Spraying contractors treat orchards and row crops on land that a tractor can't enter or would damage. They need an agricultural spraying quadcopter drone that two people can bring on a pickup and fly from the edge of a field all day. The contractor owns the fleet and mends it between jobs. Knocks, tip-overs and clogged lines are routine, so the pieces that suffer must come off in the yard with hand tools.

The aircraft works outdoors in dust, sun and crop chemicals, and is hosed down each evening. It must hold its line by satellite, sense obstacles ahead and behind, work at dusk, and know how much liquid is left.

It flies on the contractor's present battery packs: 53.2 V, 29 Ah, 14.6 kg, 145 × 259 × 222 mm, with a handle and sprung side latches. One person must be able to swap a pack without tools.

The maker is a machining and moulding firm. Its plastics moulds open in a straight line, without moving side cores, and a few fitters build each aircraft by hand.

| Target or limit | Value |
|---|---|
| Yearly volume | 400 |
| Liquid carried | 37.5 L, 37.5 kg |
| Spray flow, whole aircraft | 24 L/min |
| Droplet size, adjustable in flight | 100 to 250 µm |
| Hover with full tank on one pack | 0.12 h, drawing 11 kW at most |
| Greatest lift over full take-off weight | at least 1.6 |
| Mass with battery, tank empty | 45 kg at most |
| Height on the ground | 950 mm at most |
| Length when packed by hand, without tools | 1,250 mm at most |

## Design

**Lift, and what one pack allows**

The pack is given, so I start from its energy: 53.2 V × 29 Ah = 1,543 Wh. At 11 kW, 0.12 h takes 1,320 Wh, or 86% of it. That leaves nothing for a small rotor.

The brief wants 45 kg empty. Adding up the pieces as I lay them out, I estimate 51.7 kg, so I size the lift for 51.7 + 37.5 = 89.2 kg. That is 875 N, or 219 N a rotor. With rotors 1,296 mm across (1.32 m² each), the ideal hover power is T^1.5/√(2ρA) = 1.8 kW each. I estimate 12.6 N m at 1,835 rpm, which is 2.4 kW at each shaft and 9.7 kW in all. About 1.3 kW remains for losses and electronics, which take about 1.4. Rotors of 1,100 mm would raise the draw to about 13 kW (it goes as 1/D) and cut the hover to 0.10 h. Larger ones need longer arms, because the front and rear discs already pass only about 65 mm apart in plan.

A geared motor could be smaller, but it adds a gearbox to service in dust. I take a direct-drive outrunner of 60 rpm/V. Its torque constant is 9.55/60 = 0.16 N m/A, so hover needs 79 A and the 25 N m peak 157 A. A controller for 80 A, and 160 A for short peaks, would leave thin margins, and one that overheats drops the aircraft. I take one for 120 A, and 200 A for short peaks, which still has to be proved on a stand by a hot hover and bursts of full thrust. A rotor should lift about 400 N at 2,500 rpm, and that becomes the load case for everything inboard. A 6202 bearing takes the thrust. A 6003 above it slides on the shaft under a wave washer.

The blades are moulded in PPS-GF40 and pivot on M8 bolts, so that they fold. They are made in two hands, since neighbouring rotors turn opposite ways.

**Where the heavy things go**

Standing on the beams, this 579 mm tall tank would reach about 1,110 mm before its cap, which is over the height limit. I hang it between two beams instead, with its shoulders resting on four weighing cells. These are also to tell how much liquid is left, which has to be tested in flight. The battery sits behind it and most of the sensors and electronics in front. The liquid's centre lies about 80 mm ahead of the rotors' middle. Emptying the tank therefore shifts 37.5 × 9.81 × 0.082 = 30 N m, or 11 N a rotor, which the flight controller can trim.

The beams are 6063-T6 extrusions, 26 × 62 mm, with 6 mm chords and 2.5 mm sides. Two milled cross members join them. With 400 N at a front rotor, 647 mm outboard of the beam, a cross member sees 259 N m. At its windows that gives 41 MPa, against a yield of 240.

**Arms that fold and still carry 400 N**

Open, the motors and their guards span about 1.5 m lengthwise, so the arms must fold. Folded downward, an arm 690 mm long would hit the ground from a hinge 537 mm up. Folded upward, lift would work straight against the latch. I stand the fold pins upright, so that lift bends the joint across its pin. The front arms lie 66 mm above the rear ones. With 45 mm tubes that leaves 21 mm between them when folded.

At a rear hinge the moment is 400 × 0.722 = 289 N m. The faces are 31 mm high on each side of the tube's axis, so the pull across the joint is about 9.3 kN. The 12 mm pin and the lock's hook share it almost equally. The lever is 7075-T6. It hooks a roller and rests 4° past dead centre, so load keeps it shut, and a sprung catch holds its tip. An eccentric pin moves the lever's pivot 0.4 mm either way to take up wear.

The carbon tube has a 2.5 mm wall and a section modulus of 3,360 mm³. At the socket's end it sees 234 N m and 70 MPa. Stiffness is the harder matter. With 3.5 kg at 586 mm and a modulus of 65 GPa, √(3EI/mL³)/2π gives about 23 Hz for a front arm, and less for a rear one with its atomiser. That is near the bottom of the rotors' working band: with an empty tank they hover at 1,835 × √(51.7/89.2) = 1,400 rpm, or 23 Hz. A 50 mm tube would raise that by 18%, closer to the 30 Hz of hover. I keep 45 mm and pair each rotor's blades to 50 g mm.

Loom and hose cross the hinge round an acetal guide. At a radius of 36 mm a fold of 133° takes 84 mm of loom, and 110 mm lies slack in the tube.

**Getting 24 L/min into drops**

With fixed nozzles, drop size follows pressure and flow. A spinning disc sets it by speed, so I put one 82 mm disc under each rear motor, in the rotor's downwash and about 190 mm off the ground. At full flow 250 µm takes about 6,000 rpm, and bringing 0.2 kg/s up to that rim speed takes 0.2 × 628 × 0.041² = 0.21 N m. A motor 72 mm long would hold 0.18 N m and leave the drops at about 300 µm, so I take one of 90 mm that holds 0.24. Its driver limits it to 300 W. At 16,000 rpm that is 0.18 N m, which allows only 3.8 L/min.

Two seal-less magnetic pumps deliver 12 L/min each at 1.5 bar. I estimate 1.3 bar of loss along each line.

The tank is rotomoulded HDPE, which suits a closed 40 L shape at 400 a year. Its walls stray, so the outlet has a thick 3.5 mm O-ring squeezed by 0.9 mm. Manifold and flow meter screw into blind moulded-in inserts, which leaves the outlet as the only hole below the liquid. The strainer comes out with a wing cap, by hand, but the model has no valve ahead of it to hold back the tank's liquid. A shut-off must be added before release.

**Making, wiring and mending**

At this volume I mill the hinges and mounts, and laser-cut and bend the nose bracket and battery tray. Plastics are moulded where the shape repeats or encloses something, and holes across the mould's pull are drilled in jigs. The motor guards are foam and the feet rubber, since both get hit.

Two 35 mm² leads run one close above the other in the left beam to a distribution board in the nose, so that their magnetic fields largely cancel. The board sits behind a gasketed cover, and the bracket's wall cools it. The leads have a plug at one end at least that passes each hole on its way, and the rubber bungs are slit, so a loom can be changed with its ends on.

Beams, cross members and hinge bases go together on dowels. Tray, landing gear, arm rests and cells follow, then the finished arms, the nose, the covers, and the tank from above. A trigger under the pack's handle draws in both latches, so one hand frees and lifts it.

**Against the brief**

- Liquid: not shown yet. I estimate a working fill of about 37.6 L, only 0.1 L over the need, so a first tank must be measured, and the shoulder raised if it falls short. With a shoulder 25 mm lower, the tank would hold 37.5 L only to the brim and about 35 L in work; 25 mm over 10.5 dm² add 2.6 L. The antenna masts beside it are taller by as much, or the liquid would hide more of their sky.
- Flow of 24 L/min: to be tested, with about 0.2 bar in hand.
- Droplets: missed at full flow, where I expect 250 µm but nothing finer than about 220. There 0.24 N m holds 0.24/(0.2 × 0.041²) = 714 rad/s, or 6,800 rpm. Fine drops, down to about 70 µm, need 3.8 L/min a side or less. Sizes are to be tested. At full flow 100 µm would take 2.5 times the torque of 250 µm, which the model's disc motors don't have: does the buyer need it there?
- Hover of 0.12 h at 11 kW: missed by estimate, and still to be tested. The estimate of 9.7 + 1.4 = 11.1 kW lies 0.1 kW over the limit, and while spraying, discs and pumps add about 18 A, or 1 kW. At 45 kg empty, hover would take 9.7 × (82.5/89.2)^1.5 + 1.4 = 10.0 kW. So mass must come off, or will the buyer allow more power?
- Lift: 1,600/875 = 1.83 by estimate; to be tested.
- Mass: missed, at about 52 kg against 45. The lift motors and their controllers alone weigh 4 × 1.93 = 7.7 kg. I know no cheap way to shed 7 kg. Will the buyer accept 52 kg, if two people load 51.7 − 14.6 = 37.1 kg with the pack out?
- Height: met, 821 mm at the radar dome against 950.
- Packed length: met, about 1,120 mm against 1,250. The blades then stick out sideways to about 1.6 m across, which a pickup's load must allow for.
- Pack swap without tools: not shown yet. The pack's 145 × 259 mm fit the bay's 146 × 267, but the brief doesn't give the trigger, guide ribs and contacts that I drew, so they must be checked on a real pack.
- Hosing down, dust, sun and crop chemicals: to be tested.
- Guidance, obstacle sensing and dusk work: to be tested, with two satellite antennas, a lidar, two radars, and a camera with two lamps.
- Repair with hand tools: met for blades (changed as balanced pairs), guards, feet and, with the tank empty, the strainer. A broken arm tube is bonded into its socket, so the two are changed together.

Other weak spots remain. The arms need a shake test and the blades a spin test before the first flight. As an empty hover falls on the arms' own frequency, their damping or stiffness must change if they swing too far. A chafed arm loom could burn before the battery's own fuse blows, so each loom has a 125 A fuse on the board. Hover draws 52 A through it, and full thrust 150 A for seconds, which is 1.2 times its rating. A fuse that blows in flight drops the aircraft too, so the bursts on the stand must also show that it holds. The missing shut-off and the buyer's answers on mass, hover power and fine drops hold up the model's release. The left compass sits close to the power leads, so the right one leads.

design.py (build123d, millimetres) builds the pieces and their assembly, and ends with product, the parts list, where each made piece names the folder of its shop programs. Its other words: bodies: what moves as one, the first standing still; joins: how the copies of a body hold; joints: a tree, each at 0 in the pose drawn; stops: copies that meet at the end of a range; springs: their two ends; cables: drawn only; order: each copy with the way it comes from, and how far; show: about six seconds of the product at work; bends: pressed aside as the other moves; carries: the load of its use; yearly: how many are made in a year; spec: the ratings, loads, sizes and flows of such a product; drives: what moves each axis; tools: tool points with their payload; balances: it walks, flies, swims or balances. Part 1 of 5:

FILE: design.py
"""Spraying quadcopter with a 37.5 L tank, four folding arms and two rotary atomisers. X points forward, Y to its left."""
import math
from collections import namedtuple

from build123d import *


SIDES = (1, -1)  # left, right

# Frame
BEAM_Y, BEAM_Z, BEAM_W, BEAM_H = 149, 504, 26, 62
BEAM_REAR, BEAM_FRONT = -262, 256
BEAM_WALL, BEAM_CHORD = 2.5, 6
BEAM_IN, BEAM_OUT = BEAM_Y - BEAM_W / 2, BEAM_Y + BEAM_W / 2
BEAM_TOP, BEAM_BOTTOM = BEAM_Z + BEAM_H / 2, BEAM_Z - BEAM_H / 2
FRAME_ROW, FLANGE_ROW = 21.5, 19  # frame and flange bolts above and below the beam's middle
FRAME_PIN, FRAME_PIN_SEAT, CROSS_PINS = (5, 10), 6, (-11, 11)  # dowels that set cross members and hinge bases to the beams
CROSS_DEPTH, CROSS_WEB, CROSS_END, CROSS_FLANGE = 26, 6, 12, 3
CROSS_WINDOWS = [(-20, 20, 19, 12), *[(*sorted((side * a, side * b)), half, r) for side in SIDES for a, b, half, r in ((30, 78, 19, 12), (96, 118, 13, 8))]]  # ends, half height and radius
CROSS_BOLT = 16  # from the web's outer face
BRACKET_SCREWS = [(y, z) for y in (-88, 88) for z in (2, 18)]  # in the cross member
GUSSET_Y, GUSSET_T, GUSSET_W, GUSSET_ROWS, GUSSET_TOP, GUSSET_X = 119, 7.94, 22, (-22, 22), 608, (300, 334)  # and their screws in cross member, wall and shelf
LEAD_ENTRIES, LEAD_HOLE, ACCESS_D = {1: (-42, -14), -1: (-216,)}, 19, 8.5  # the battery's leads enter the left beam, and the rear radar's the right
LEAD_D, DATA_D, LEAD_Z, DATA_Z, PLUG_T = 12, 3.5, (4.5, -7.5), 16, 4  # plus and minus lie one above the other; rubber plugs grip the leads
SLIT = 0.5  # opens each rubber plug and bung, so that it goes round a lead with its ends on
BEAM_SPACER = (10, 6.4, BEAM_W - BEAM_WALL)  # keeps the flange bolts from crushing the beam

# Arms, in their own frame: X along the tube from the hinge face, Y toward the fold pin
Station = namedtuple("Station", "x y z heading pin_side reach block slot flange pocket bolts fold")
FRONT = Station(x=270, y=229, z=537, heading=55.3, pin_side=1, reach=690, block=30, slot=52, flange=160, pocket=(176, 202), bolts=(BEAM_FRONT - CROSS_BOLT, 168), fold=132.3)
REAR = Station(x=-253, y=202, z=471, heading=129, pin_side=-1, reach=722, block=66, slot=24, flange=-138, pocket=(-198, -166), bolts=(BEAM_REAR + CROSS_BOLT, -146), fold=132.9)
ARMS = [(FRONT, 1), (FRONT, -1), (REAR, 1), (REAR, -1)]
TUBE_D, TUBE_WALL, BOND_GAP = 45, 2.5, 0.1
ROTOR_CANT = 4  # each motor is rolled toward the fold pin's side, for yaw
HINGE_HALF, FORK_HALF, FLANGE_T = 31, 17, 12
CHEEK_T, ROOT_FILLET, SLOT_FILLET = 20, 8, 3  # behind the fork the flange is a solid cheek, blended into the block
PIN_Y, PIN_D, PIN_HEAD = 38, 12, (18, 3)  # pin sizes
FORK_R, KNUCKLE_R, KNUCKLE_HALF = 15, 14, 15
BUSH_D, BUSH_LENGTH, BUSH_FLANGE = 15, 12, (22, 1.95)
SLEEVES = ((61, 26), (57, 74))  # diameter, and end beyond the socket's block
LOOM_BORE, LOOM_MOUTH, TUBE_SEAT = 40, 1, 76
GUIDE_R, GUIDE_WALL, GUIDE_SEAT = 29, 2.2, 3  # folded, loom and hose lie round this guide at a radius of 36 and 35
REAR_CLIP, REAR_CLIP_SLOPE, CLIP_SPACER = (-159, 481), 25, 8  # x and z of the clip that grips them ahead of each rear hinge
FRONT_CLIP, FRONT_CLIP_SLOPE, CLIP_POST = (142, 591), 53, 30  # y and z of the front loom's clip, on the nose bracket
CLIP_W, CLIP_T, CLIP_TAB, CLIP_REACH = 12, 2, 1.6, 15
TUBE_PIN, TUBE_PIN_D, TUBE_PIN_LENGTH = 14, 5, 10  # dowel through socket and tube, beyond the block
SPINE_Y, TAB = -36, 4  # the flat that the lever lies on, and the tab for its catch
BASE_POCKET, RIB_BOX, RIB_DEPTH = 10, 47, 22
FLANGE_POCKET, BLOCK_POCKET, BOLT_WELL = (24, 9), 7.5, (10.5, 22)  # the pocket in the flange's tail: half height and depth
LEVER_SLOT, CATCH_FLOOR = 26, 41
LEVER_PIVOT, LOCK_PIN_D, DOWEL_GRIP = (12, -40), 6, 0.02  # dowels' holes are reamed so much under size
LEVER_JOURNALS, LEVER_THROW, LEVER_HEAD = (9, 8, 7), 0.4, (13, 3.2)  # the eccentric lever pin, from its sunk head down
LEVER_SEAT, SLOT_W, SLOT_DEPTH = HINGE_HALF - LEVER_HEAD[1], 2, 1.5
LOCK_ARM, LOCK_ANGLE, ROLLER_D = 20, 168, 9  # roller from the lever's pivot
OVER_CENTRE, HOOK_THROAT, HOOK_SHANK, HOOK_HEAD = 4, 5.5, 11, 9  # shut, the lever is so many degrees past dead centre; the shank bears 120 MPa at full thrust
ROLLER_AT = (LEVER_PIVOT[0] + LOCK_ARM * math.cos(math.radians(LOCK_ANGLE)), LEVER_PIVOT[1] + LOCK_ARM * math.sin(math.radians(LOCK_ANGLE)))
LEVER_ROOT, LEVER_GRIP, LEVER_SWING = 33.4, 18, 65.5
CATCH_AT, CATCH_T, CATCH_PIN_D, CATCH_SWING = (2, -45), 8, 3, 18  # the pivot lies in line with the tab, so a pull on the lever can't turn the catch
BARB_TIP, BARB_RAMP, BARB_TOP, CATCH_SLOT = -0.6, 65, 21.5, (-31, 1.5)  # from the catch's pivot
SPRING_AT, SPRING_SEATS = -17, (-38.5, -51)  # along the tube from the catch's pivot, and across it from the tube's axis
SPRING = dict(wire=0.5, outer=4.6, active_coils=7, free_length=16, fitted_length=SPRING_SEATS[0] - SPRING_SEATS[1])
GUARD_T, GUARD_LEG, GUARD_WING, GUARD_ANGLE, GUARD_Z, GUARD_SLOPE = 1.52, 19, 48.5, 83, (-76, 31), (8, 20)  # slope: where it starts on the wing, and its drop
BASE_SIDE, GUARD_X, GUARD_SCREWS = -46, -5, [(-17, z) for z in (-24, 24)]
REST_X, REST_OUT, REST_W, REST_BOLTS = 111, 79, 26, (-20, 21)  # saddles for the folded arms
REST_DROP, REST_EYE, ROD_LENGTH = BEAM_Z - REAR.z, (60, -64), 123
BEAD_D, BEAD_X, BEAD_SQUEEZE = 10, 87.5, 1.6  # in each jaw a cord of 50 Shore A closes behind the tube, and presses it into the saddle

# Motor mount, in the motor's frame: the origin is where the rotor axis meets the tube's
MOUNT_TOP, MOUNT_PLATE, MOUNT_HALF, MOUNT_RIB = 31, 26.5, 38, (33, 12)
SADDLES, SADDLE_W, CLAMP_SPAN, CLAMP_GAP = (-118, 32), 16, 31.5, 1  # the clamp screws take 1.5 N m, to spare the tube
CAP_WALL, CAP_LUG = 3.5, 7
MOUNT_PIN_LENGTH, MOUNT_BOSS = 12, (30, 9.5)  # the dowel is pressed flush; the ribs swell for the bumper's screws
MOTOR_SCREWS = [(x, y) for x in (-16, 16) for y in (-24, 24)]
ESC_X, ESC_SIZE = -107, (56, 98, 17)
ESC_SCREWS = [(-98, y) for y in (-23, 23)]
ESC_PLUG_X, ESC_PLUG, ESC_NOSE = -91, (24, 16, 29), 6  # the loom's outer plug passes the arm's bore and comes up through its window
BUMPER_SCREWS, BUMPER_FLOOR, BUMPER_PARTING, BUMPER_TAIL = [(x, y) for x in (-26, 12) for y in (-34, 34)], -35, -8, -144
SCALLOPS, SCALLOP_R, SCALLOP_TOP, TAIL_NOTCH = [side * turn for side in SIDES for turn in (36, 72, 108)], 54, -29, (-100, -62)
MOUNT_WINDOWS = [(-106, -46, 13), (-90, -42, 31)]  # for the loom, and between the ribs: ends and half width
LOOM_D, HOSE_D, HOSE_BORE = 14, 12, 9
BUNG_X, BUNG_T, LOOM_AT, HOSE_AT = -146, 6, (-7, 4), (7.5, -6.5)

# Motor, from the mount's top
BELL_D, BELL_BOTTOM, BELL_SEAM, BELL_TOP, IRON_BORE = 138, 2, 36, 46, 132
STATOR_D, STACK, SLOTS, POLES, AIR_GAP = 124, (7, 32), 36, 42, 0.6
SHAFT_D, BEARING_D, BEARING_W, BEARING_Z = 17, 35, 10, (3, 24)  # the upper bearing, a 6003, slides on the shaft under the wave washer
JOURNAL_D, LOWER_W = 15, 11  # the lower bearing, a 6202, is pressed on last and carries the thrust
TOWER_D, BASE_D, BASE_T, WAVE_T, BEARING_SEAT = 46, 70, 7, 0.8, BEARING_D + 0.01  # the seat is H7
SHAFT_SEAT, SHAFT_HEAD, RETAINER = 18, (22, 3), (20, 2)
VENTS, VENT_W, LID_T = 14, 19, 3

# Propeller, from the bell's top
HUB_H, HUB_R, PIVOT_R, HUB_END, HUB_PLATE_T = 13, 25, 38, 17, 3.42
HUB_SCREWS = [(x, y) for x in (-12.5, 12.5) for y in (-12.5, 12.5)]
ROOT_T, ROOT_R, ROOT_WEB = 14, 22.5, 4.6
EYE_BOSS, EYE_RIM, RIM_SLOPE, EYE_GATE = 24, (18.5, 22), (8, 34), 2.6  # under the washers the eye is cored to a boss and a rim, which runs out along the neck
PIVOT_BUSH_D, FRICTION = 16, (34, 1)
PIVOT_PLAY, FRICTION_RING = 0.2, (EYE_BOSS, 5.7)  # an O-ring round the boss presses the washers
BLADE_Z = HUB_H + FRICTION[1] + ROOT_T / 2
# Blade stations: span, leading edge, trailing edge, rise, pitch, thickness. The neck rises at the coning angle, so that lift hardly bends it.
# The blades of a rotor are paired to 50 g mm (grade G6.3): the arms' first modes lie at the foot of the rotors' band.
# The blade is free of flutter to 2850 rpm; at 2600 it pulls 5.9 kN, and of its 185 MPa the neck uses 40 and the eye 75.
BLADE = [(20, ROOT_R, -ROOT_R, 0, 0, ROOT_WEB), (40, 23, -26, 0.9, 3, 5.5), (62, 25, -36, 2, 9, 5.9), (88, 28.5, -50, 3.2, 14, 6), (120, 33, -60, 4.8, 17, 6), (165, 34.5, -61.5, 7, 17, 6),
         (220, 33.5, -58.5, 9.5, 15.5, 6), (280, 31.5, -54, 11.5, 14, 6), (340, 29, -49, 13, 13, 5.9), (400, 26, -43.5, 13.5, 12, 5.5), (460, 22.5, -38, 12.5, 11, 4.7),
         (515, 18, -32.5, 9.5, 10.5, 3.8), (565, 11, -27, 4.5, 10, 2.9), (610, 0, -21, -2, 9.5, 2.2)]
CAMBER = 1 / 350  # share of the chord for each degree of pitch: a rotor lifts about 215 N at 1830 rpm and 400 N at 2500
BLADE_EDGE, NECK_EDGES = 1.2, {20: ROOT_WEB, 40: 4.2, 62: 2.6}  # moulded land along both edges; it grows to the web's full height in the neck
BLADE_SPLAY = [(15, -4), (21, -15), (11, -10), (31, -15)]  # each folded blade off its arm's line
BLADE_TRAVEL = [(-23, 213), (-222, 25), (-42, 213), (-204, 40), (-27, 221), (-212, 25), (-49, 199), (-208, 51)]  # until it meets its mate or the hub
SPIN = (-1, 1, 1, -1)  # anticlockwise from above is 1

# Landing gear
LEG_D, LEG_WALL, LEG_BEND = 25.4, 1.5, 64
LOOP_X, LEG_TOP_X, LEG_RAKE, FOOT_Y, FOOT_X = 10, 180, 29, 231, 290
ARCH_FOOT, ARCH_TOP, ARCH_RISE = 230, 152, 92
FOOT_D, FOOT_LENGTH, FOOT_BORE = 48, 60, LEG_D - 0.4
LOOP_LEAN = math.degrees(math.atan2(FOOT_Y - BEAM_Y, BEAM_BOTTOM - FOOT_D / 2))
LOOP_H = math.hypot(FOOT_Y - BEAM_Y, BEAM_BOTTOM - FOOT_D / 2)
LEG_TILT = math.degrees(math.acos(math.cos(math.radians(LEG_RAKE)) * math.cos(math.radians(LOOP_LEAN))))
LEG_SOCKET_D, LEG_SEAT, LEG_BOLT, LEG_SOCKET_END, LEG_SCREW = 33, 27, 50, 68, 9.5  # down the leg from the beam
TEE_DOWN = {1: 204, -1: 310}  # front and rear tees, down the leg from the beam
TEE_D, TEE_LENGTH, TEE_BRANCH_D, TEE_BRANCH, TEE_GAP = 34, 56, 26, 48, 0.3
TEE_ANGLE = math.degrees(math.acos(math.cos(math.radians(LEG_RAKE)) * math.sin(math.radians(LOOP_LEAN))))
TEE_LUGS, TEE_LUG_T, TEE_BOLT = [(23, 22), (23, -17)], 4.3, 36
RUNG_D, RUNG_WALL, RUNG_END = 17.462, 1.2, 16
RADAR_D, RADAR_LENGTH, RADAR_DROP, RADAR_POSTS = 86, 132, 78, (-48, 48)
STRAP_W, STRAP_SPAN, STRAP_H, STRAP_GAP = 20, 14.5, 6, 0.5

# Tank and spray system
TANK_WALL, TANK_R, TANK_SEAT, TANK_TOP, RIDGE_TOP = 3, 12, 552, 737, 741
TANK_HALF, WAIST_HALF, WAIST_Z = 131, 127, 462  # full, the waist swells by 5 of the 9 that it has to the beams
NECK_AT, NECK_D, NECK_TOP, MOUTH_D = (36, 74), 162, 766, 140
CAP_D, CAP_SKIRT, CAP_TOP, CAP_T, CAP_PADS, CAP_PAD_W, CAP_BOSS, CAP_LUGS = 188, 24, 27, 3, 12, 22, 40, 6
CAP_PLAY, CAP_WALL_T = 1.1, 5.5  # on the radius; a rotomoulded neck strays by 0.8
GASKET_D, GASKET_T, GASKET_SQUEEZE = NECK_D + 2 * CAP_PLAY + 0.4, 4, 1.3  # closed-cell foam, which a hand can squeeze
CAP_PITCH, THREAD_START, RIDGE_H, GROOVE_W, GROOVE_CUTTER = 8, -21, 3.6, 4.4, 50  # a buttress thread, from below the neck's top; the cap's groove is milled
SUMP = ((166, 332), (85, 187))  # the slanted wall that carries the pumps
OUTLET_Z, OUTLET_D = 224, 21.5
INSERT_D, INSERT_LENGTH, INSERT_THREAD = 10, 15, 12  # blind inserts, moulded into the tank's wall
BEND_D, BEND_WALL, BEND_R, BLEED_D = 20, 1.5, 30, 1  # the suction bend, and the hole in its crest that lets the air out
BEND_FLANGE, FLANGE_PLAY = (28, 1.5, 12.8), 0.2  # diameter, thickness, and the flat that clocks it in the manifold
PROBE_Y, PROBE_THREAD, PROBE_BODY, PROBE_TIP = 36, 12, 14, (4, 22)  # the tip reaches the middle of the gallery, under any air that the filter holds
MANIFOLD, MANIFOLD_BORE, PUMP_Y, PUMP_D, PUMP_LENGTH, PUMP_FLANGE, PUMP_FINS = (46, 246, 24), 14, 82, 66, 88, 6, 24
FILTER_BOSS, FILTER_THREAD, FILTER_GRIP, FILTER_SEAL, BASKET_D = (45, 38), 33, 12, 36, 24
MANIFOLD_SCREWS = [(x, y) for x in (-16, 16) for y in (-24, 24)]
PUMP_SCREWS = [(x, y) for x in (-16, 16) for y in (-35, 35)]
SEAL, SEAL_GROOVE = (30, 2.5), (3.4, 1.9)  # O-ring 30 x 2.5 and its face groove
OUTLET_SEAL, OUTLET_GROOVE = (32, 3.5), (4.7, 2.6)  # squeezed by 0.9, more than the tank's wall strays
METER_Z, METER_WALL, METER_SCREWS = 385, ((169, 430), SUMP[0]), [(x, 0) for x in (-15, 15)]
PUMP_HOSE, NUT_WALL, NUT_DEPTH = (17, 12), 3, 8  # outside and bore; at each port a union nut clamps the hose on a spigot
CELL_X, CELL_SCREW, CELL_PAD = (-42, 140), 19, (13, 12)  # weighing cells, and half the length and width of their pads
HOUSING_X, HOUSING_W, HOUSING_H, HOUSING_WALL, HOUSING_EAR, DRAFT = (-38, 42), 55, 88, 2.5, 4, 1.5
HOUSING_RIBS = (-26, -15, 15, 26)
CAN_X, CAN_D, CAN_LENGTH, CAN_BORE, CAN_FOOT, CAN_FLANGE = -7, 46, 130, 42, 18, (58, 6)
CAN_SCREWS = [(x, y) for x in (-18, 18) for y in (-18, 18)]
SPINDLE_D, MIST_MOTOR, MIST_SCREWS = 8, (34, 90), [(0, y) for y in (-13, 13)]
DISC_D, DISC_H, DISC_T, DISC_GAP, DISC_TEETH = 82, 21, 3, 4, 24
JET_D, JET_R = 6.5, 13.5  # for 12 L/min
Elbow = namedtuple("Elbow", "thread length bore hose hose_bore rise reach")
JET_ELBOW, PUMP_ELBOW = Elbow(14, 6.5, 7, HOSE_D, HOSE_BORE, 13, 22), Elbow(16, 10, 10, *PUMP_HOSE, 13, 22)
VALVE_Z, VALVE_SCREWS = -68, [(x, 0) for x in (-16, 16)]

# Nose, tail and battery
COWL_R = 5  # of its edges
COWL_WALL, COWL_REAR, HORN_REAR, COWL_SILL = 2.5, 272, 237, 494
DOME_X, DECK_Z, DECK_SLOPE, DOME_D, DOME_H = 347, 643, 1, 85, 118
COLLAR_H, COLLAR_R, COLLAR_TAIL = 60, 50, 106
COLLAR_SCREW, DOME_TAB = (-10, 50), (10, 6, 16)  # where the side screws lie, and the radar's tabs that take them
DOME_SCREWS = [(26, 0), (-13, 22.5), (-13, -22.5)]
WINDOW = (35, 501, 625)  # half width, bottom, top
BEZEL = ((406, 492), (425, 634))
SHEET_T, SHEET_R, SHELF_Z, SHELF_FRONT, BRACKET_TOP, COWL_SPACER = 2.28, 2.5, 497, 392, 633, 50
COWL_SCREWS = [(350, 108, 513), (BEAM_FRONT + SHEET_T + COWL_SPACER, 148, 606)]  # seat, and place on the left side
MAST_AT, MAST_D, MAST_NECK, MAST_TOP = (241, 157), 60, 644, 675
MAST_SCREWS, RTK_SCREWS = [(x, BEAM_Y) for x in (234, 248)], [(x, 17) for x in (-14, 14)]
LAMP_AT, LIDAR_SCREWS, CAMERA_SCREWS = (372, 52), [(364, -26), (364, 26), (384, 0)], [(340, y) for y in (-12, 12)]
MODULES = {"Flight controller": (310, 0, 46, 96, 28), "Radio module": (312, -75, 50, 38, 24), "Spray module": (312, 75, 50, 38, 24)}  # x, y and size
PORTS = {"Flight controller": {"left RTK": (-9, 36), "right RTK": (-9, -36), "left lamp": (9, 36), "right lamp": (9, -36), "backup": (-9, 18)},
         "Radio module": {"left rod": (-9, 10), "right rod": (-9, -10), "camera": (9, 10)},
         "Spray module": {"left cells": (-14, 10), "right cells": (-14, -10), "left pump": (0, 10), "right pump": (0, -10), "spreader": (14, 10), "meter": (14, -10)}}  # sockets in their undersides
PORT_D, PORT_DEPTH, PORT_HOLE, PORT_PLUG = 7, 6, 11, (9, 16)
RTK_LEAD, RADAR_PORT, DRIVER_T, DRIVER_HOLE = 19, -7.8, 14, (48, 14)  # every hole on a lead's way passes its plug
COUPLING, COUPLING_AT, SPARE_AT = (14, 50), (240, 54, 428), (262, 104, 440)  # in the pumps' leads, and on the lead for a spreader
BOARD, BOARD_Z, BOARD_LIFT, BOARD_HOLES = (200, 80, 2.4), 576, 6, [(0, -34), *[(x, y) for x in (-95, 95) for y in (-34, 34)]]
CONNECTORS = {"Loom": (35, 21, LOOM_D), "Power": (50, 26, LEAD_D), "Module": (21, 21, 6), "Data": (17, 17, 4)}  # width, height and lead
SOCKETS = {"front left arm": ("Loom", 72, 26), "front right arm": ("Loom", -72, 26), "rear left arm": ("Loom", 72, 0), "rear right arm": ("Loom", -72, 0), "battery": ("Power", 54, -25),
           "flight controller": ("Module", -16, -25), "spray": ("Module", 16, -25),
           **{name: ("Data", 21 * (k - 2), -1) for k, name in enumerate(("rear radar", "radio", "lidar", "top radar", "battery data"))}}  # on the board
STUDS = {"Power": [(-13, 8), (13, 8)], "Loom": [(-11, 4), (11, 4)]}  # place and hole of a socket's heavy pins
FUSE_AT = [(x, y) for y in (31, 16) for x in (27, -27)]  # on the board, one for each arm's loom
SOCKET_H, SOCKET_NECK, SOCKET_LEDGE, PLUG_H, BOOT = 16, 12, 2.5, 20, 8
BOOTS = {"Power": (LEAD_D / 2, -LEAD_D / 2)}  # plus and minus leave one plug, side by side
COVER_ROOM, COVER_WALL, COVER_LID, COVER_VENT, FOAM_T, FOAM_SET = (205, 85), 2, 3, ((0, 24), 6), 3, 2  # the foam seals are squeezed from 3 to 2
COVER_STUDS, STAY, GAP_PAD = [(x, y) for y in (51.5, -51.5) for x in (44, -44, 100, -100)], 100, (100, 50, 4)  # the first two studs take the lidar's stays
BACKUP, BACKUP_SCREWS = (18, 130, 48), [(y, -18) for y in (-25, 25)]  # it lies in the front cross member
TAIL_TOP, TAIL_SKIRT, TAIL_SILL, TAIL_SCREWS = 596, 476, 507, [(x, y) for x in (-141, -204) for y in (-BEAM_Y, BEAM_Y)]
BAY_X, BAY_HALF, BAY_PLAY = (-233, -88), 129.5, 0.5  # for a 14S 29 Ah pack of 145 x 259 x 222
PACK_TOP, PACK_BEVEL, GRIP_HALF, GRIP_Z = 644, (588, 33), 60, (614, 649, 658)  # where its back starts to lean, and how far; the floor, underside and top of its handle
TRAY_Z, TRAY_TOP, TRAY_RETURN, LEG_WINDOW = 420, 584, 16, (-207, -151, BEAM_BOTTOM + 1)
LATCH_W, LATCH_T, LATCH_Z, LATCH_ROOT, LATCH_ROOM = 40, 4, 574, 45, 25  # the barbs stand under the edge of a window in each wall of the tray
TRIGGER_W, TRIGGER_LIFT, LATCH_RAMP = 10, 6, (110, 604, 10)  # the trigger in the handle draws both tongues in by 45 degree ramps: their foot and height
BAY_MID, SOCKET_AT, SOCKET, SOCKET_SCREWS = sum(BAY_X) / 2, (-123, 104), (32, 54, 42), [(0, y) for y in (-18, 12)]
SOCKET_BOSS, POLE_PLUG, POLE_AT = (70, 9), (16, 30, 10), [(y, 19) for y in (42, 60)]  # the socket reaches out under the left beam, where its leads plug in

PITCH = {3: 0.5, 4: 0.7, 5: 0.8, 6: 1, 8: 1.25, 10: 1.5, 14: 1.5, 16: 2, 33: 2}
CLEAR = {3: 3.4, 4: 4.5, 5: 5.5, 6: 6.6, 8: 8.5}
UP, DOWN, X, Y = Vector(0, 0, 1), Vector(0, 0, -1), Vector(1, 0, 0), Vector(0, 1, 0)
BASE = (Align.CENTER, Align.CENTER, Align.MIN)

LEAD_IN = 0.5

# kind: through, blind, flat (a counterbore), lead (the chamfer at a mouth), ream, blind ream, tap, tap through
Bore = namedtuple("Bore", "at along d depth kind", defaults=("through",))


def sin(angle):
    return math.sin(math.radians(angle))


def cos(angle):
    return math.cos(math.radians(angle))


def tan(angle):
    return math.tan(math.radians(angle))


def rounded(points, closed=True):
    """Lines through the points, with an arc at each point that has a radius as its third number."""
    spots, corners = [Vector(*p[:2]) for p in points], []
    for k, p in enumerate(points):
        here = spots[k]
        if len(p) < 3:
            corners.append([here])
            continue
        back, on = (spots[k - 1] - here).normalized(), (spots[(k + 1) % len(spots)] - here).normalized()
        half = back.get_angle(on) / 2
        run = p[2] / tan(half)
        corners.append([here + back * run, here + (back + on).normalized() * (p[2] / sin(half) - p[2]), here + on * run])
    edges = []
    for corner, following in zip(corners, corners[1:] + [corners[0] if closed else None]):
        if len(corner) == 3:
            edges.append(Edge.make_three_point_arc(*corner))
        if following and (following[0] - corner[-1]).length > 1e-6:
            edges.append(Edge.make_line(corner[-1], following[0]))
    return Wire(edges)


def outline(points, plane=Plane.XY):
    anticlockwise = sum(a[0] * b[1] - a[1] * b[0] for a, b in zip(points, [*points[1:], points[0]])) > 0
    with BuildSketch(plane) as sketch:
        add(Face(rounded(points if anticlockwise else points[::-1])))
    return sketch.sketch


def oblong(x0, x1, y0, y1, r=0):
    return [(x, y, r) if r else (x, y) for x, y in ((x0, y0), (x1, y0), (x1, y1), (x0, y1))]


def both_sides(half):
    """A whole outline from the half that has positive first numbers."""
    return [*half, *[(-p[0], *p[1:]) for p in half[::-1] if p[0]]]


def prism(points, start, end, plane=Plane.XY, taper=0, mode=Mode.ADD):
    """Extrudes an outline between two offsets of a plane."""
    return extrude(outline(points, plane.offset(start)), abs(end - start), dir=plane.z_dir * (end - start), taper=taper, mode=mode)


def turned(profile, at=Plane.XY, mode=Mode.ADD):
    """Revolves (radius, height) points about a plane's normal."""
    return revolve(outline(profile, Plane(at.origin, at.x_dir, -at.y_dir)), Axis(at.origin, at.z_dir), mode=mode)


def rod(at, along, d, length, end_d=None):
    place = Plane(Vector(at), z_dir=along)
    return Solid.make_cone(d / 2, end_d / 2, length, place) if end_d is not None else Solid.make_cylinder(d / 2, length, place)


def sleeve(d, bore, length, start=0):
    with BuildPart() as part:
        turned(oblong(bore / 2, d / 2, start, start + length))
    return part.part


def drill(bores, points=True, point=140):
    """Cuts a table of holes. A blind thread's core runs three pitches further, and ends in the drill's point."""
    for hole in bores:
        r, end = hole.d / 2, hole.depth
        profile = [(0, -0.5), (r, -0.5), (r, end)]
        if hole.kind == "lead":
            profile[1] = (r + end + 0.5, -0.5)
        if points and hole.kind in ("tap", "blind", "blind ream"):
            if hole.kind == "tap":
                r, end = r - PITCH[hole.d] / 2, end + 3 * PITCH[hole.d]
            if hole.kind == "blind ream":
                r, end = r - 0.1, end + 0.5
            profile += [(r, hole.depth), (r, end)] * (hole.kind != "blind")
            end += r / tan(point / 2)
        turned([*profile, (0, end)], Plane(Vector(hole.at), z_dir=hole.along), Mode.SUBTRACT)


def led(hole, *mouths):
    """A bore with a lead-in at its start, or at these distances along it; a negative one faces the other way."""
    at, along_ = Vector(hole.at), Vector(hole.along)
    return [hole, *[Bore(at + along_ * abs(mouth), along_ * math.copysign(1, mouth), hole.d, LEAD_IN, "lead") for mouth in mouths or [0]]]


def facets(planes, inside, inset=0.0):
    """A convex body that is the same on both sides: each plane is three points of a facet on its left."""
    body = Solid.make_box(1400, 1400, 1400, Plane(Vector(inside) - (700, 700, 700)))
    for points in planes:
        for side in SIDES:
            a, b, c = (Vector(x, side * y, z) for x, y, z in points)
            normal = (b - a).cross(c - a).normalized()
            normal *= math.copysign(1, normal.dot(a - Vector(inside)))
            if side == 1 or abs(normal.Y) > 1e-9:
                body = body.split(Plane(a - normal * inset, z_dir=normal), Keep.BOTTOM)
    return body


def eased(planes, inside, radius, inset=0.0):
    """The same body with round edges."""
    return facets(planes, inside, radius).offset_3d([], radius - inset, kind=Kind.ARC)


def across(a, b):
    """The facet through two (x, z) points that runs square across the aircraft."""
    return (a[0], 0, a[1]), (b[0], 0, b[1]), (a[0], 1, a[1])


def along(a, b):
    """The facet through two (y, z) points that runs along the aircraft."""
    return (0, *a), (0, *b), (1, *a)


def frame_at(origin, z_dir, x_dir=None):
    return Location(Plane(Vector(origin), x_dir, z_dir) if x_dir is not None else Plane(Vector(origin), z_dir=z_dir))


def spot(place, *point):
    return (place * Pos(*point)).position


def way(place, *direction):
    return spot(place, *direction) - place.position


def hinge_frame(station, side):
    out = Vector(cos(station.heading), side * sin(station.heading), 0)
    return frame_at((station.x, side * station.y, station.z), UP * (side * station.pin_side), out)


def motor_frame(station, side):
    hinge = hinge_frame(station, side)
    return frame_at(spot(hinge, station.reach, 0, 0), UP * cos(ROTOR_CANT) + way(hinge, 0, sin(ROTOR_CANT), 0), way(hinge, 1, 0, 0))


def loop_frame(side):
    """The plane of a landing loop: X forward, Y up its legs."""
    return frame_at((LOOP_X, side * FOOT_Y, FOOT_D / 2), X.cross(Vector(0, -side * sin(LOOP_LEAN), cos(LOOP_LEAN))), X)


def leg_frame(end, side, down=0, toward=UP):
    """On a leg's axis, so far down from the beam: Z up the leg, X as near to toward as it can be."""
    loop = loop_frame(side)
    up = way(loop, -end * sin(LEG_RAKE), cos(LEG_RAKE), 0)
    return frame_at(spot(loop, end * LEG_TOP_X, LOOP_H, 0) - up * down, up, toward - up * up.dot(toward))


def tee_frame(end, side):
    return leg_frame(end, side, TEE_DOWN[end], -Y * side)


def wall_frame(wall, z):
    """On a wall of the tank's front, at that height: Z points out of it, X down it."""
    (x0, z0), (x1, z1) = wall
    down = Vector(x1 - x0, 0, z1 - z0).normalized()
    return frame_at((x0 + (x1 - x0) * (z - z0) / (z1 - z0), 0, z), down.cross(Y), down)


def port_nose():
    with BuildPart() as nose:
        turned([(0, 0), (PORT_D / 2, 0), (PORT_D / 2, PORT_DEPTH - LEAD_IN), (PORT_D / 2 - LEAD_IN, PORT_DEPTH), (0, PORT_DEPTH)])
        split(bisect_by=Plane.YZ.offset(PORT_D / 2 - 1), keep=Keep.BOTTOM)
    return nose.part


# The sockets for lead plugs in each bought unit, with Z pointing into it
UNIT_PORTS = {**{module: {name: Pos(*at, 0) for name, at in ports.items()} for module, ports in PORTS.items()},
              "Top radar": {"top radar": Pos(RADAR_PORT, 0, 0)}, "Rear radar": {"rear radar": frame_at((0, -RADAR_LENGTH / 2, -RADAR_DROP), Y, X)},
              "Flow meter": {"probe": frame_at((2, 0, 32), DOWN, X)}, "Battery socket": {"battery data": frame_at((SOCKET[0] / 2, 51, 33), -X, Y)},
              "Atomiser driver": {name: Pos(x, y, -HOUSING_WALL - DRIVER_T) for name, x, y in (("supply", 9, 28), ("valve", -9, 28), ("disc motor", 0, 12))}}


def cut_ports(name):
    add([place * port_nose() for place in UNIT_PORTS[name].values()], mode=Mode.SUBTRACT)


# ---------------------------------------------------------------- frame

BEAM_SECTION = oblong(-BEAM_W / 2, BEAM_W / 2, -BEAM_H / 2, BEAM_H / 2, 1)
BEAM_VOID = oblong(BEAM_WALL - BEAM_W / 2, BEAM_W / 2 - BEAM_WALL, BEAM_CHORD - BEAM_H / 2, BEAM_H / 2 - BEAM_CHORD, 0.8)
LEG_FACE = Rot(0, LEG_TILT, 0)  # the leg socket's face against the beam


def leg_screw_spots(side):
    return [spot(leg_frame(end, side) * LEG_FACE, x, 0, 0) for end in (1, -1) for x in (-LEG_SCREW, LEG_SCREW)]


def beam_bores(side):
    top, inward = BEAM_H / 2, -Y * side
    through = [(x, up * row, CLEAR[6]) for station in (FRONT, REAR) for x, row in zip(station.bolts, (FRAME_ROW, FLANGE_ROW)) for up in (1, -1)]
    through += [(end * REST_X, end * z, CLEAR[4]) for end in (1, -1) for z in REST_BOLTS]
    access = [Bore((end * REST_X, -side * BEAM_W / 2, end * REST_BOLTS[0]), -inward, ACCESS_D, BEAM_WALL + 1) for end in (1, -1)]  # so that no screw squeezes the beam's middle
    access += [Bore((station.bolts[1], -side * BEAM_W / 2, z), -inward, BEAM_SPACER[0] + 0.2, BEAM_WALL + 0.1) for station in (FRONT, REAR) for z in (-FLANGE_ROW, FLANGE_ROW)]
    pins = [(station.bolts[0], face, z) for station in (FRONT, REAR) for face, z in ((side, 0), (-side, CROSS_PINS[0]))]
    clocks = [Bore((x, face * BEAM_W / 2, z), -Y * face, FRAME_PIN[0] + play, BEAM_WALL + 1) for station in (FRONT, REAR)  # each second dowel only clocks its piece, to 0.2 degree
              for x, face, z, play in ((station.bolts[1], side, 0, 0.2), (station.bolts[0], -side, CROSS_PINS[1], 0.1))]
    tapped = [x + step for x in CELL_X for step in (-CELL_SCREW, CELL_SCREW)] + [x for x, y in MAST_SCREWS + TAIL_SCREWS if y > 0]
    legs = [(p.X, p.Y - side * BEAM_Y) for p in leg_screw_spots(side)]
    return [*[Bore((x, side * BEAM_W / 2, z), inward, d, BEAM_W + 1) for x, z, d in through], *access, *clocks,
            *[Bore((x, face * BEAM_W / 2, z), -Y * face, FRAME_PIN[0] + 0.03, BEAM_WALL + 1, "ream") for x, face, z in pins],
            *[Bore((x, 0, top), DOWN, 4, BEAM_CHORD + 1, "tap through") for x in tapped],
            *[Bore((x, y, top), DOWN, 11, BEAM_CHORD + 1.5) for x, y in legs],  # the leg screws go in through these
            *[Bore((x, y, -top), UP, CLEAR[6], BEAM_CHORD + 1) for x, y in legs],
            *[Bore((x, 0, -top), UP, LEAD_HOLE, BEAM_CHORD + 1) for x in LEAD_ENTRIES[side]]]


def make_side_beam(side):
    with BuildPart() as beam:
        prism(BEAM_SECTION, BEAM_REAR, BEAM_FRONT, Plane.YZ)
        prism(BEAM_VOID, BEAM_REAR, BEAM_FRONT, Plane.YZ, mode=Mode.SUBTRACT)
        drill(beam_bores(side))
    return beam.part


PLUG_OUTLINE = oblong(BEAM_WALL - BEAM_W / 2 - 0.2, BEAM_W / 2 - BEAM_WALL + 0.2, BEAM_CHORD - BEAM_H / 2 - 0.2, BEAM_H / 2 - BEAM_CHORD + 0.2, 1.5)


def plug_section(power):
    with BuildSketch() as section:
        add(outline(PLUG_OUTLINE))
        with Locations((0, DATA_Z)):
            Circle(DATA_D / 2, mode=Mode.SUBTRACT)
        if power:
            with Locations((0, sum(LEAD_Z) / 2)):
                SlotCenterToCenter(LEAD_Z[0] - LEAD_Z[1], LEAD_D, rotation=90, mode=Mode.SUBTRACT)
        add(outline(oblong(-SLIT / 2, SLIT / 2, LEAD_Z[0] if power else DATA_Z, BEAM_H)), mode=Mode.SUBTRACT)
    return section.sketch


def make_beam_plug(power):
    """Grips the leads where they leave a beam, and keeps them off its sawn edge."""
    with BuildPart() as plug:
        extrude(plug_section(power), PLUG_T)
    return plug.part


def pin_seat(at, into):
    return led(Bore(at, into, FRAME_PIN[0] - DOWEL_GRIP, FRAME_PIN_SEAT, "blind ream"))


CROSS_BORES = [*[Bore((x, y, CROSS_WEB), DOWN, 4, CROSS_WEB + 1, "tap through") for x, y in BRACKET_SCREWS], *[Bore((x, y, CROSS_WEB), DOWN, CLEAR[3], CROSS_WEB + 1) for x, y in BACKUP_SCREWS],
               *[Bore((side * GUSSET_Y, y, CROSS_WEB), DOWN, CLEAR[4], CROSS_WEB + 1) for side in SIDES for y in GUSSET_ROWS],
               *[Bore((side * BEAM_IN, y, CROSS_BOLT), -X * side, 6, CROSS_END + 1, "tap through") for side in SIDES for y in (-FRAME_ROW, FRAME_ROW)],
               *[hole for side in SIDES for y in CROSS_PINS for hole in pin_seat((side * BEAM_IN, y, CROSS_BOLT), -X * side)]]


def make_cross_member():
    """A milled channel with end walls."""
    with BuildPart() as member:
        Box(2 * BEAM_IN, BEAM_H, CROSS_DEPTH, align=BASE)
        room = BEAM_H / 2 - CROSS_FLANGE
        prism(oblong(CROSS_END - BEAM_IN, BEAM_IN - CROSS_END, -room, room, 3.5), CROSS_WEB, CROSS_DEPTH, mode=Mode.SUBTRACT)
        for start, end, half, r in CROSS_WINDOWS:
            prism(oblong(start, end, -half, half, r), 0, CROSS_WEB, mode=Mode.SUBTRACT)
        drill(CROSS_BORES)
    return member.part


def on_arm(station, x, y, *radius):
    """A point of the frame's left side in the plan of that arm."""
    p = spot(hinge_frame(station, 1).inverse(), x, y, station.z)
    return (p.X, p.Y, *radius)


def on_flange(station, side, x, out, z=0):
    """On a hinge base, so far out from the beam's face: Z points away from the beam, X forward."""
    return hinge_frame(station, side).inverse() * frame_at((x, side * (BEAM_OUT + out), BEAM_Z + z), Y * side, X)


def hinge_base_bores(station, side):
    """The pins' holes, those of the flange, and those for the guard."""
    def hole(x, out, z, sign, *size):
        place = on_flange(station, side, x, out, z)
        return Bore(place.position, way(place, 0, 0, sign), *size)

    top, (frame_x, flange_x) = HINGE_HALF, station.bolts
    pins = [each for at, d in (((0, PIN_Y), PIN_D), (ROLLER_AT, LOCK_PIN_D - DOWEL_GRIP)) for each in led(Bore((*at, side * top), DOWN * side, d, 2 * top + 1, "ream"), 0, -2 * top)]
    flange = [each for up in (1, -1) for each in (hole(frame_x, 0, up * FRAME_ROW, 1, CLEAR[6], FLANGE_T + 1), hole(flange_x, 0, up * FLANGE_ROW, 1, 6, FLANGE_T + 1, "tap through"))]
    flange += [each for x in station.bolts for each in pin_seat(*hole(x, 0, 0, 1, 0, 0)[:2])]
    for up in (1, -1):  # the heads are sunk in the cheek; one bolt is driven through the fork
        deep = BOLT_WELL[1] if up * (station.z - BEAM_Z) > 0 else CHEEK_T - FLANGE_T
        flange.append(hole(frame_x, FLANGE_T + deep, up * FRAME_ROW, -1, BOLT_WELL[0], deep, "flat"))
    flange += [hole(REAR_CLIP[0], FLANGE_T, REAR_CLIP[1] - BEAM_Z, -1, 4, FLANGE_T + 1, "tap through")] * (station is REAR)
    return pins, flange, [Bore((x, BASE_SIDE, z), Y, 3, 6, "tap") for x, z in GUARD_SCREWS if station is FRONT]


def root_level(station):
    """The face of a hinge base's block that the cheek stands on, and the way from it to the beam's middle."""
    toward = math.copysign(1, BEAM_Z - station.z)
    return station.z + toward * HINGE_HALF, toward


def make_hinge_base(station, side):
    """The fork that is bolted to the beam. It carries the fold pin and the lock's roller."""
    lug = [(0, 10, 8), (FORK_R, PIN_Y - 7, FORK_R), (FORK_R, PIN_Y + FORK_R, FORK_R)]
    face, outer, crown, (root, toward) = BEAM_OUT, BEAM_OUT + FLANGE_T, BEAM_OUT + CHEEK_T, root_level(station)
    if station is FRONT:
        back = [(-9, PIN_Y + FORK_R, FORK_R), on_arm(station, 213, outer, 8), on_arm(station, 204.5, outer), on_arm(station, 204.5, face), on_arm(station, BEAM_FRONT, face), (-24, BASE_SIDE, 8)]
        flange = (station.flange, BEAM_FRONT)
        pockets = [[(-8, -24, 4), (-8, 2, 4), (-34, -16, 4)], [(-10, 10, 4), (-19, 37, 4), (-50, 24, 4), (-30, -4, 4)]]
    else:
        back = [(-9, PIN_Y + FORK_R, FORK_R), on_arm(station, -208, outer, 8), on_arm(station, -199.5, outer), on_arm(station, -199.5, outer - 1.5), on_arm(station, -209, face),
                on_arm(station, BEAM_REAR - 3, face), (-20, BASE_SIDE, 8)]
        flange = (BEAM_REAR, station.flange)
        pockets = [[(-5, -11, 4), (-5, 18, 4), (-27, 32, 4), (-32, 22, 4)]]
    plan, (near, far) = [(0, BASE_SIDE, 4), *lug, *back], (-side * abs(station.z - BEAM_Z + way_ * toward * BEAM_H / 2) for way_ in (1, -1))
    end_view, edge, toe = Plane(hinge_frame(station, side).inverse() * Plane.YZ.location), BEAM_Z + toward * BEAM_H / 2, crown + ROOT_FILLET + 1
    with BuildPart() as cheek:
        section = [(face, root - toward), (toe, root - toward), (toe, root), (crown, root, ROOT_FILLET), (crown, edge), (face, edge)]
        prism([(side * y, *p) for y, *p in section], *sorted(flange), end_view)
        prism(plan, near, far, mode=Mode.INTERSECT)
    with BuildPart() as base:
        prism(plan, -HINGE_HALF, HINGE_HALF)
        prism([on_arm(station, *p) for p in oblong(*flange, face, outer)], near, far)
        add(cheek.part)
        prism(oblong(-station.slot, 30, -FORK_HALF, FORK_HALF, SLOT_FILLET), -70, 70, Plane.XZ, mode=Mode.SUBTRACT)
        if station is REAR:  # loom and hose come in along the cheek
            prism(oblong(side * crown, side * (crown + 80), station.z - FORK_HALF, station.z + FORK_HALF, SLOT_FILLET), station.x - 40, station.flange, end_view, mode=Mode.SUBTRACT)
        for pocket in pockets:
            for up in (1, -1):
                prism(pocket, up * HINGE_HALF, up * (HINGE_HALF - BASE_POCKET), mode=Mode.SUBTRACT)
        half, depth = FLANGE_POCKET
        prism(oblong(*station.pocket, -half, half, 7), 0, depth, Plane(on_flange(station, side, 0, 0)), mode=Mode.SUBTRACT)
        drill(sum(hinge_base_bores(station, side), []))
    return base.part


def sleeve_end(station):
    return station.block + SLEEVES[1][1]


JOURNAL_AT = (LEVER_PIVOT[0], LEVER_PIVOT[1] + LEVER_THROW)
KNUCKLE = [(0, 0), (0, 25, 5), (-KNUCKLE_R, PIN_Y - 8, 10), (-KNUCKLE_R, PIN_Y + KNUCKLE_R, KNUCKLE_R)]


def socket_bores(station):
    top, pin = HINGE_HALF, station.block + TUBE_PIN
    return [*led(Bore((0, PIN_Y, KNUCKLE_HALF), DOWN, BUSH_D, 2 * KNUCKLE_HALF + 1, "ream"), 0, -2 * KNUCKLE_HALF), *led(Bore((*JOURNAL_AT, top), DOWN, LEVER_JOURNALS[0], top, "ream"), LEVER_HEAD[1]),
            Bore((*JOURNAL_AT, top), DOWN, LEVER_JOURNALS[2], 2 * top + 1, "ream"), *[Bore((*JOURNAL_AT, up * top), DOWN * up, LEVER_HEAD[0] + 0.5, LEVER_HEAD[1], "flat") for up in (1, -1)],
            *led(Bore((pin, 0, SLEEVES[0][0] / 2), DOWN, TUBE_PIN_D - DOWEL_GRIP, TUBE_PIN_LENGTH + 1, "ream")), Bore((-KNUCKLE_R, PIN_Y, 0), X, 3, KNUCKLE_R - BUSH_D / 2 + 0.5, "tap through")]

def make_arm_socket(station):
    """The swinging half of the hinge, into which the tube is bonded."""
    block, end, half = station.block, sleeve_end(station), HINGE_HALF
    box = RIB_BOX if station is REAR else half  # the rear sockets have a ribbed box on the pin's side
    with BuildPart() as socket:
        prism([(0, -half), (5, -48, 6), (18, -48, 6), (21, SPINE_Y, 5), (block, SPINE_Y), (block, box), (FORK_R + 3, box), (FORK_R + 3, 24, 7), (0, 4)], -half, half)
        web = [(FORK_R + 5, box, 8), (FORK_R + 9, box), (FORK_R + 9, 0)] if station is REAR else [(block, half), (block, 0)]
        prism([*KNUCKLE, (8, PIN_Y + KNUCKLE_R, KNUCKLE_R), *web], -KNUCKLE_HALF, KNUCKLE_HALF)
        for d, length in SLEEVES:
            with BuildSketch(Plane.YZ.offset(block)):
                toe = math.degrees(math.atan2(6, -SPINE_Y) + math.acos(d / 2 / math.hypot(SPINE_Y, 6)))
                y, z = -d / 2 * cos(toe), d / 2 * sin(toe)
                with BuildLine():
                    Polyline((y, z), (SPINE_Y, 6), (SPINE_Y, -6), (y, -z))
                    ThreePointArc((y, -z), (d / 2, 0), (y, z))
                make_face()
            extrude(amount=length)
        prism(oblong(SPINE_Y, SPINE_Y + 4.5, -6, 6), end, end + TAB, Plane.YZ)
        seat, r = end - TUBE_SEAT, TUBE_D / 2 + BOND_GAP
        turned([(0, 0), (LOOM_BORE / 2 + LOOM_MOUTH, 0), (LOOM_BORE / 2, LOOM_MOUTH), (LOOM_BORE / 2, seat), (r, seat), (r, end - 0.5), (r + 0.5, end), (0, end)], Plane.YZ, Mode.SUBTRACT)
        prism(oblong(-50, 0, -FORK_HALF, FORK_HALF), 0, LEVER_SLOT, Plane.YZ, mode=Mode.SUBTRACT)
        if station is REAR:
            for turn in (1, -1):  # four pockets leave a cross of ribs
                prism([(42 + turn * 2.5, 0, 3.3), (42 + turn * 19.5, 24, 3.3), (42 + turn * 19.5, -24, 3.3)], -box, RIB_DEPTH - box, Plane.XZ, mode=Mode.SUBTRACT)
                prism([(42, turn * 3, 3.3), (60, turn * 28, 3.3), (24, turn * 28, 3.3)], -box, RIB_DEPTH - box, Plane.XZ, mode=Mode.SUBTRACT)
                prism(oblong(LEVER_SLOT + 3, block - 4, SPINE_Y + 4.5, box - RIB_DEPTH - 3.5, 5), turn * half, turn * (half - BLOCK_POCKET), mode=Mode.SUBTRACT)
            prism(oblong(LEVER_SLOT + 5, block - 6, SPINE_Y + 4.5, -LOOM_BORE / 2 - 2.5, 4.2), -half, half, mode=Mode.SUBTRACT)  # lightens the block and drains its upper pocket
        drill(socket_bores(station))
    return socket.part


GUIDE_BORES = [Bore((-GUIDE_R, PIN_Y, 0), X, 6.5, GUIDE_WALL + 1), Bore((-KNUCKLE_R - GUIDE_SEAT, PIN_Y, 0), X, CLEAR[3], GUIDE_SEAT + 1)]


def make_loom_guide(drilled=True):
    """A half drum that sits on the knuckle and turns with the arm. Loom and hose wrap it as the arm folds, and touch no metal.."""
    with BuildSketch() as drum:
        with Locations((0, PIN_Y)):
            Circle(GUIDE_R)
        add(outline(oblong(-0.5, GUIDE_R + 1, 0, 2 * PIN_Y)), mode=Mode.SUBTRACT)
        add(outline([*KNUCKLE, (5, PIN_Y + KNUCKLE_R), (5, 0)]), mode=Mode.SUBTRACT)
        fillet([corner for corner in drum.vertices() if corner.X > -0.6], 1)
    with BuildSketch() as windows:
        with Locations((0, PIN_Y)):
            Circle(GUIDE_R - GUIDE_WALL)
            Circle(KNUCKLE_R + GUIDE_SEAT - 0.5, mode=Mode.SUBTRACT)
            for turn in (150, 210):
                Rectangle(2 * GUIDE_R, GUIDE_WALL, turn, mode=Mode.SUBTRACT)
        for kept in (oblong(-0.5 - GUIDE_WALL, GUIDE_R, 0, 2 * PIN_Y), oblong(-KNUCKLE_R - GUIDE_SEAT, 0, PIN_Y - 9, PIN_Y + 9)):
            add(outline(kept), mode=Mode.SUBTRACT)
    with BuildPart() as guide:
        for up in (1, -1):
            extrude(drum.sketch, up * KNUCKLE_HALF, taper=0.6)
            extrude(windows.sketch, up * KNUCKLE_HALF, taper=-0.6, mode=Mode.SUBTRACT)
        if drilled:
            drill(GUIDE_BORES)
    return guide.part


def clip_centres(*sizes):
    """The middles of the leads that lie side by side in a clip, from its screw."""
    return [(CLIP_REACH + sum(sizes[:k]) + (d - sizes[0]) / 2, 0, sizes[0] / 2 + CLIP_T) for k, d in enumerate(sizes)]


def make_loom_clip(*sizes):
    """A steel band in a rubber cushion, which its screw draws shut."""
    with BuildPart() as clip:
        prism(oblong(-CLIP_W / 2, CLIP_REACH, -CLIP_W / 2, CLIP_W / 2, 1), 0, CLIP_TAB)
        for wall, mode in ((CLIP_T - 0.1, Mode.ADD), (-0.1, Mode.SUBTRACT)):
            for (x, y, z), d in zip(clip_centres(*sizes), sizes):
                add(rod((x, -CLIP_W / 2, z), Y, d + 2 * wall, CLIP_W), mode=mode)
        Hole(CLEAR[4] / 2)
    return clip.part


def catch_pivot(station):
    return sleeve_end(station) + CATCH_AT[0], CATCH_AT[1]


def lever_bores(station):
    x, y = catch_pivot(station)
    return [*led(Bore((*LEVER_PIVOT, LEVER_ROOT / 2), DOWN, LEVER_JOURNALS[1], LEVER_ROOT + 1, "ream")), Bore((x, y, LEVER_GRIP / 2), DOWN, CATCH_PIN_D - DOWEL_GRIP, LEVER_GRIP + 1, "ream"),
            Bore((x + SPRING_AT, -CATCH_FLOOR, 0), Y, 5, SPRING_SEATS[0] + CATCH_FLOOR, "flat")]


def make_lock_lever(station):
    """Its nose reaches behind the roller and draws the hinge shut; past centre, the load holds the handle on the socket."""
    def nose(out, round_, *radius):
        p = Vector(out, round_).rotate(Axis.Z, LOCK_ANGLE) + LEVER_PIVOT
        return (p.X, p.Y, *radius)

    def flat(round_):
        return LOCK_ARM + (ROLLER_D / 2 + 0.01) / cos(OVER_CENTRE) - round_ * tan(OVER_CENTRE)

    end, grip, back, outer = sleeve_end(station), LEVER_GRIP / 2, -HOOK_THROAT - HOOK_SHANK, flat(0) + HOOK_HEAD
    with BuildPart() as lever:
        hook = [nose(8, back, 12), nose(outer, back, 13), nose(outer, 6, 4), nose(flat(0) + 1.2, 6), nose(flat(2.5), 2.5), nose(flat(-HOOK_THROAT), -HOOK_THROAT, 4), nose(14.5, -HOOK_THROAT, 4)]
        handle = [(5, -48, 5), (end - 58, -47, 10), (end - 46, -52, 4), (end - 26, -52, 4), (end - 20, -50, 10), (end - 6, -53, 4), (end + 15, -53, 3), (end + 15, SPINE_Y, 3), (23, SPINE_Y, 10)]
        prism([*hook, *handle], -LEVER_ROOT / 2, LEVER_ROOT / 2)
        for up in (1, -1):
            prism([(24, up * LEVER_ROOT / 2), (54, up * grip, 20), (end + 20, up * grip), (end + 20, up * 20), (24, up * 20)], 0, 60, Plane.XZ, mode=Mode.SUBTRACT)
        slot = CATCH_T / 2 + 0.2
        prism(oblong(end + CATCH_AT[0] + CATCH_SLOT[0], end + 30, -slot, slot, 3.5), CATCH_FLOOR, 60, Plane.XZ, mode=Mode.SUBTRACT)
        prism(oblong(end + CATCH_AT[0] + CATCH_SLOT[1], end + 30, -slot, slot, 3.5), 30, CATCH_FLOOR, Plane.XZ, mode=Mode.SUBTRACT)
        drill(lever_bores(station))
    return lever.part


CATCH_BORES = [Bore((0, 0, CATCH_T / 2), DOWN, CATCH_PIN_D + 0.1, CATCH_T + 1), Bore((SPRING_AT, -4, 0), -Y, 5, CATCH_AT[1] - SPRING_SEATS[1] - 4, "flat")]
CATCH_HEEL = CATCH_SLOT[1] + 3.5 - math.sqrt(3.5 ** 2 - 3.3 ** 2)  # the leg's face on the barb's side, which stops in the round end of the lever's slot


def make_lever_catch():
    """A thumb on its tail swings the barb from under the socket's tab."""
    barb, back = SPINE_Y + 4.7 - CATCH_AT[1], 9.5
    with BuildPart() as catch:
        ramp = [(BARB_TIP + (BARB_TOP - barb - 0.7) / tan(BARB_RAMP), BARB_TOP), (BARB_TIP, barb + 0.7), (BARB_TIP, barb)]
        prism([(-26, -9, 2), (back, -9, 4), (back, BARB_TOP, 3), *ramp, (CATCH_HEEL, barb, 1.7), (CATCH_HEEL, 3.5, 1.7), (-3.5, 3.5, 3.4), (-4.5, -4, 2), (-26, -4, 1)], -CATCH_T / 2, CATCH_T / 2)
        drill(CATCH_BORES)
    return catch.part


def make_catch_spring():
    """The coil is drawn as its envelope."""
    return sleeve(SPRING["outer"], SPRING["outer"] - 2 * SPRING["wire"], SPRING["fitted_length"])


ROLLER = [(LOCK_PIN_D / 2 + 0.05, 0), (ROLLER_D / 2 - 0.3, 0), (ROLLER_D / 2, 0.3), (ROLLER_D / 2, LEVER_ROOT - 0.3), (ROLLER_D / 2 - 0.3, LEVER_ROOT), (LOCK_PIN_D / 2 + 0.05, LEVER_ROOT)]
PIN_R = PIN_D / 2 - 0.015
FOLD_PIN = [(0, 0.2), (PIN_R - 0.8, 0.2), (PIN_R, 1), (PIN_R, 2 * HINGE_HALF), (PIN_HEAD[0] / 2, 2 * HINGE_HALF), (PIN_HEAD[0] / 2, 2 * HINGE_HALF + PIN_HEAD[1] - 0.8),
            (PIN_HEAD[0] / 2 - 0.8, 2 * HINGE_HALF + PIN_HEAD[1]), (0, 2 * HINGE_HALF + PIN_HEAD[1])]
FOLD_PIN_BORES = [Bore((0, 0, 0.2), UP, 6, 12, "tap")]
FOLD_BUSH = [(PIN_D / 2 + 0.015, -BUSH_LENGTH), (BUSH_D / 2 - 0.3, -BUSH_LENGTH), (BUSH_D / 2 + 0.025, 0.8 - BUSH_LENGTH), (BUSH_D / 2 + 0.025, 0), (BUSH_FLANGE[0] / 2, 0), (BUSH_FLANGE[0] / 2, BUSH_FLANGE[1] - 1),
             (BUSH_FLANGE[0] / 2 - 2, BUSH_FLANGE[1]), (PIN_D / 2 + 0.015 + LEAD_IN, BUSH_FLANGE[1]), (PIN_D / 2 + 0.015, BUSH_FLANGE[1] - LEAD_IN)]  # the flange's bevel leads the knuckle into the fork


NECK_R, THROW_R, TOE_R = (d / 2 - 0.03 for d in LEVER_JOURNALS)
PIN_TOE = 0.2 - LEVER_SEAT
LEVER_PIN = [(0, PIN_TOE), (TOE_R - 0.4, PIN_TOE), (TOE_R, PIN_TOE + 0.4), (TOE_R, 0.2 - FORK_HALF), (NECK_R, 0.2 - FORK_HALF), (NECK_R, LEVER_SEAT), (LEVER_HEAD[0] / 2, LEVER_SEAT), (LEVER_HEAD[0] / 2, HINGE_HALF), (0, HINGE_HALF)]
LEVER_PIN_BORES = [Bore((0, 0, PIN_TOE), UP, 4, 8, "tap")]


def make_lever_pin():
    """A screwdriver in its slot moves the lever 0.4 either way, until the lock draws the hinge tight; its screw then clamps it."""
    d = LEVER_HEAD[0]
    with BuildPart() as pin:
        turned(LEVER_PIN)
        turned(oblong(THROW_R, d / 2, -FORK_HALF, FORK_HALF), Plane((0, -LEVER_THROW, 0)), Mode.SUBTRACT)
        prism(oblong(-d, d, -SLOT_W / 2, SLOT_W / 2), HINGE_HALF, HINGE_HALF - SLOT_DEPTH, mode=Mode.SUBTRACT)
        drill(LEVER_PIN_BORES)
    return pin.part


def make_lock_roller():
    with BuildPart() as roller:
        turned(ROLLER)
    return roller.part


def make_fold_pin():
    with BuildPart() as pin:
        turned(FOLD_PIN)
        drill(FOLD_PIN_BORES)
    return pin.part


def make_fold_bush():
    with BuildPart() as bush:
        turned(FOLD_BUSH)
    return bush.part


GUARD_BORES = [Bore((x - GUARD_X, z, GUARD_T), DOWN, CLEAR[3], GUARD_T + 1) for x, z in GUARD_SCREWS]


def make_hinge_guard(side):
    """Closes the gap between the cowl and a front hinge. Its leg lies on XY, and its wing rises from it."""
    t, r = GUARD_T, GUARD_T
    low, high = sorted(side * z for z in GUARD_Z)
    with BuildPart() as guard:
        wing = Vector(cos(180 - GUARD_ANGLE), sin(180 - GUARD_ANGLE))
        corner, normal = Vector((r + t) * tan(90 - GUARD_ANGLE / 2), 0), Vector(-wing.Y, wing.X)
        tip, inner = corner + wing * GUARD_WING, Vector(r * tan(90 - GUARD_ANGLE / 2), t)
        prism([(-GUARD_LEG, 0), (corner.X, 0, r + t), (tip.X, tip.Y), ((tip + normal * t).X, (tip + normal * t).Y), (inner.X, inner.Y, r), (-GUARD_LEG, t)], -high, -low, Plane.XZ)
        start, drop = GUARD_SLOPE
        top = side * GUARD_Z[1]
        face = Plane((corner.X, 0, 0), (wing.X, 0, wing.Y), Vector(wing.X, 0, wing.Y).cross(Y))
        prism([(start, top), (GUARD_WING, top - side * drop), (GUARD_WING + 1, top + side), (start, top + side)], -3, 3, face, mode=Mode.SUBTRACT)
        drill(GUARD_BORES)
    return guard.part


REST_SEAT, REST_TIP, REST_CELLS = 4.2, 96, 7  # the jaws reach on past the tube's centre, so that they hold it
SADDLE_X, BAND, BAND_CELL = REST_OUT - TUBE_D / 2 - 0.5, (25, 34), (27.7, 32)  # inner and outer radii of the ribbed band and of its cells
BEADS = [(BEAD_X, up * ((TUBE_D + BEAD_D) / 2 - BEAD_SQUEEZE) - REST_DROP, 0) for up in (1, -1)]


def on_band(radius, angle, corner):
    return SADDLE_X + BAND[0] + radius * cos(angle), radius * sin(angle) - REST_DROP, corner


def rest_jaw(up):
    """From the back of one jaw, round its tip and into the saddle."""
    return [(x, up * y - REST_DROP, r) for x, y, r in ((REST_TIP, BAND[1], 7.5), (REST_TIP, BAND[0], 1.2), (SADDLE_X, BAND[0], BAND[0]))]
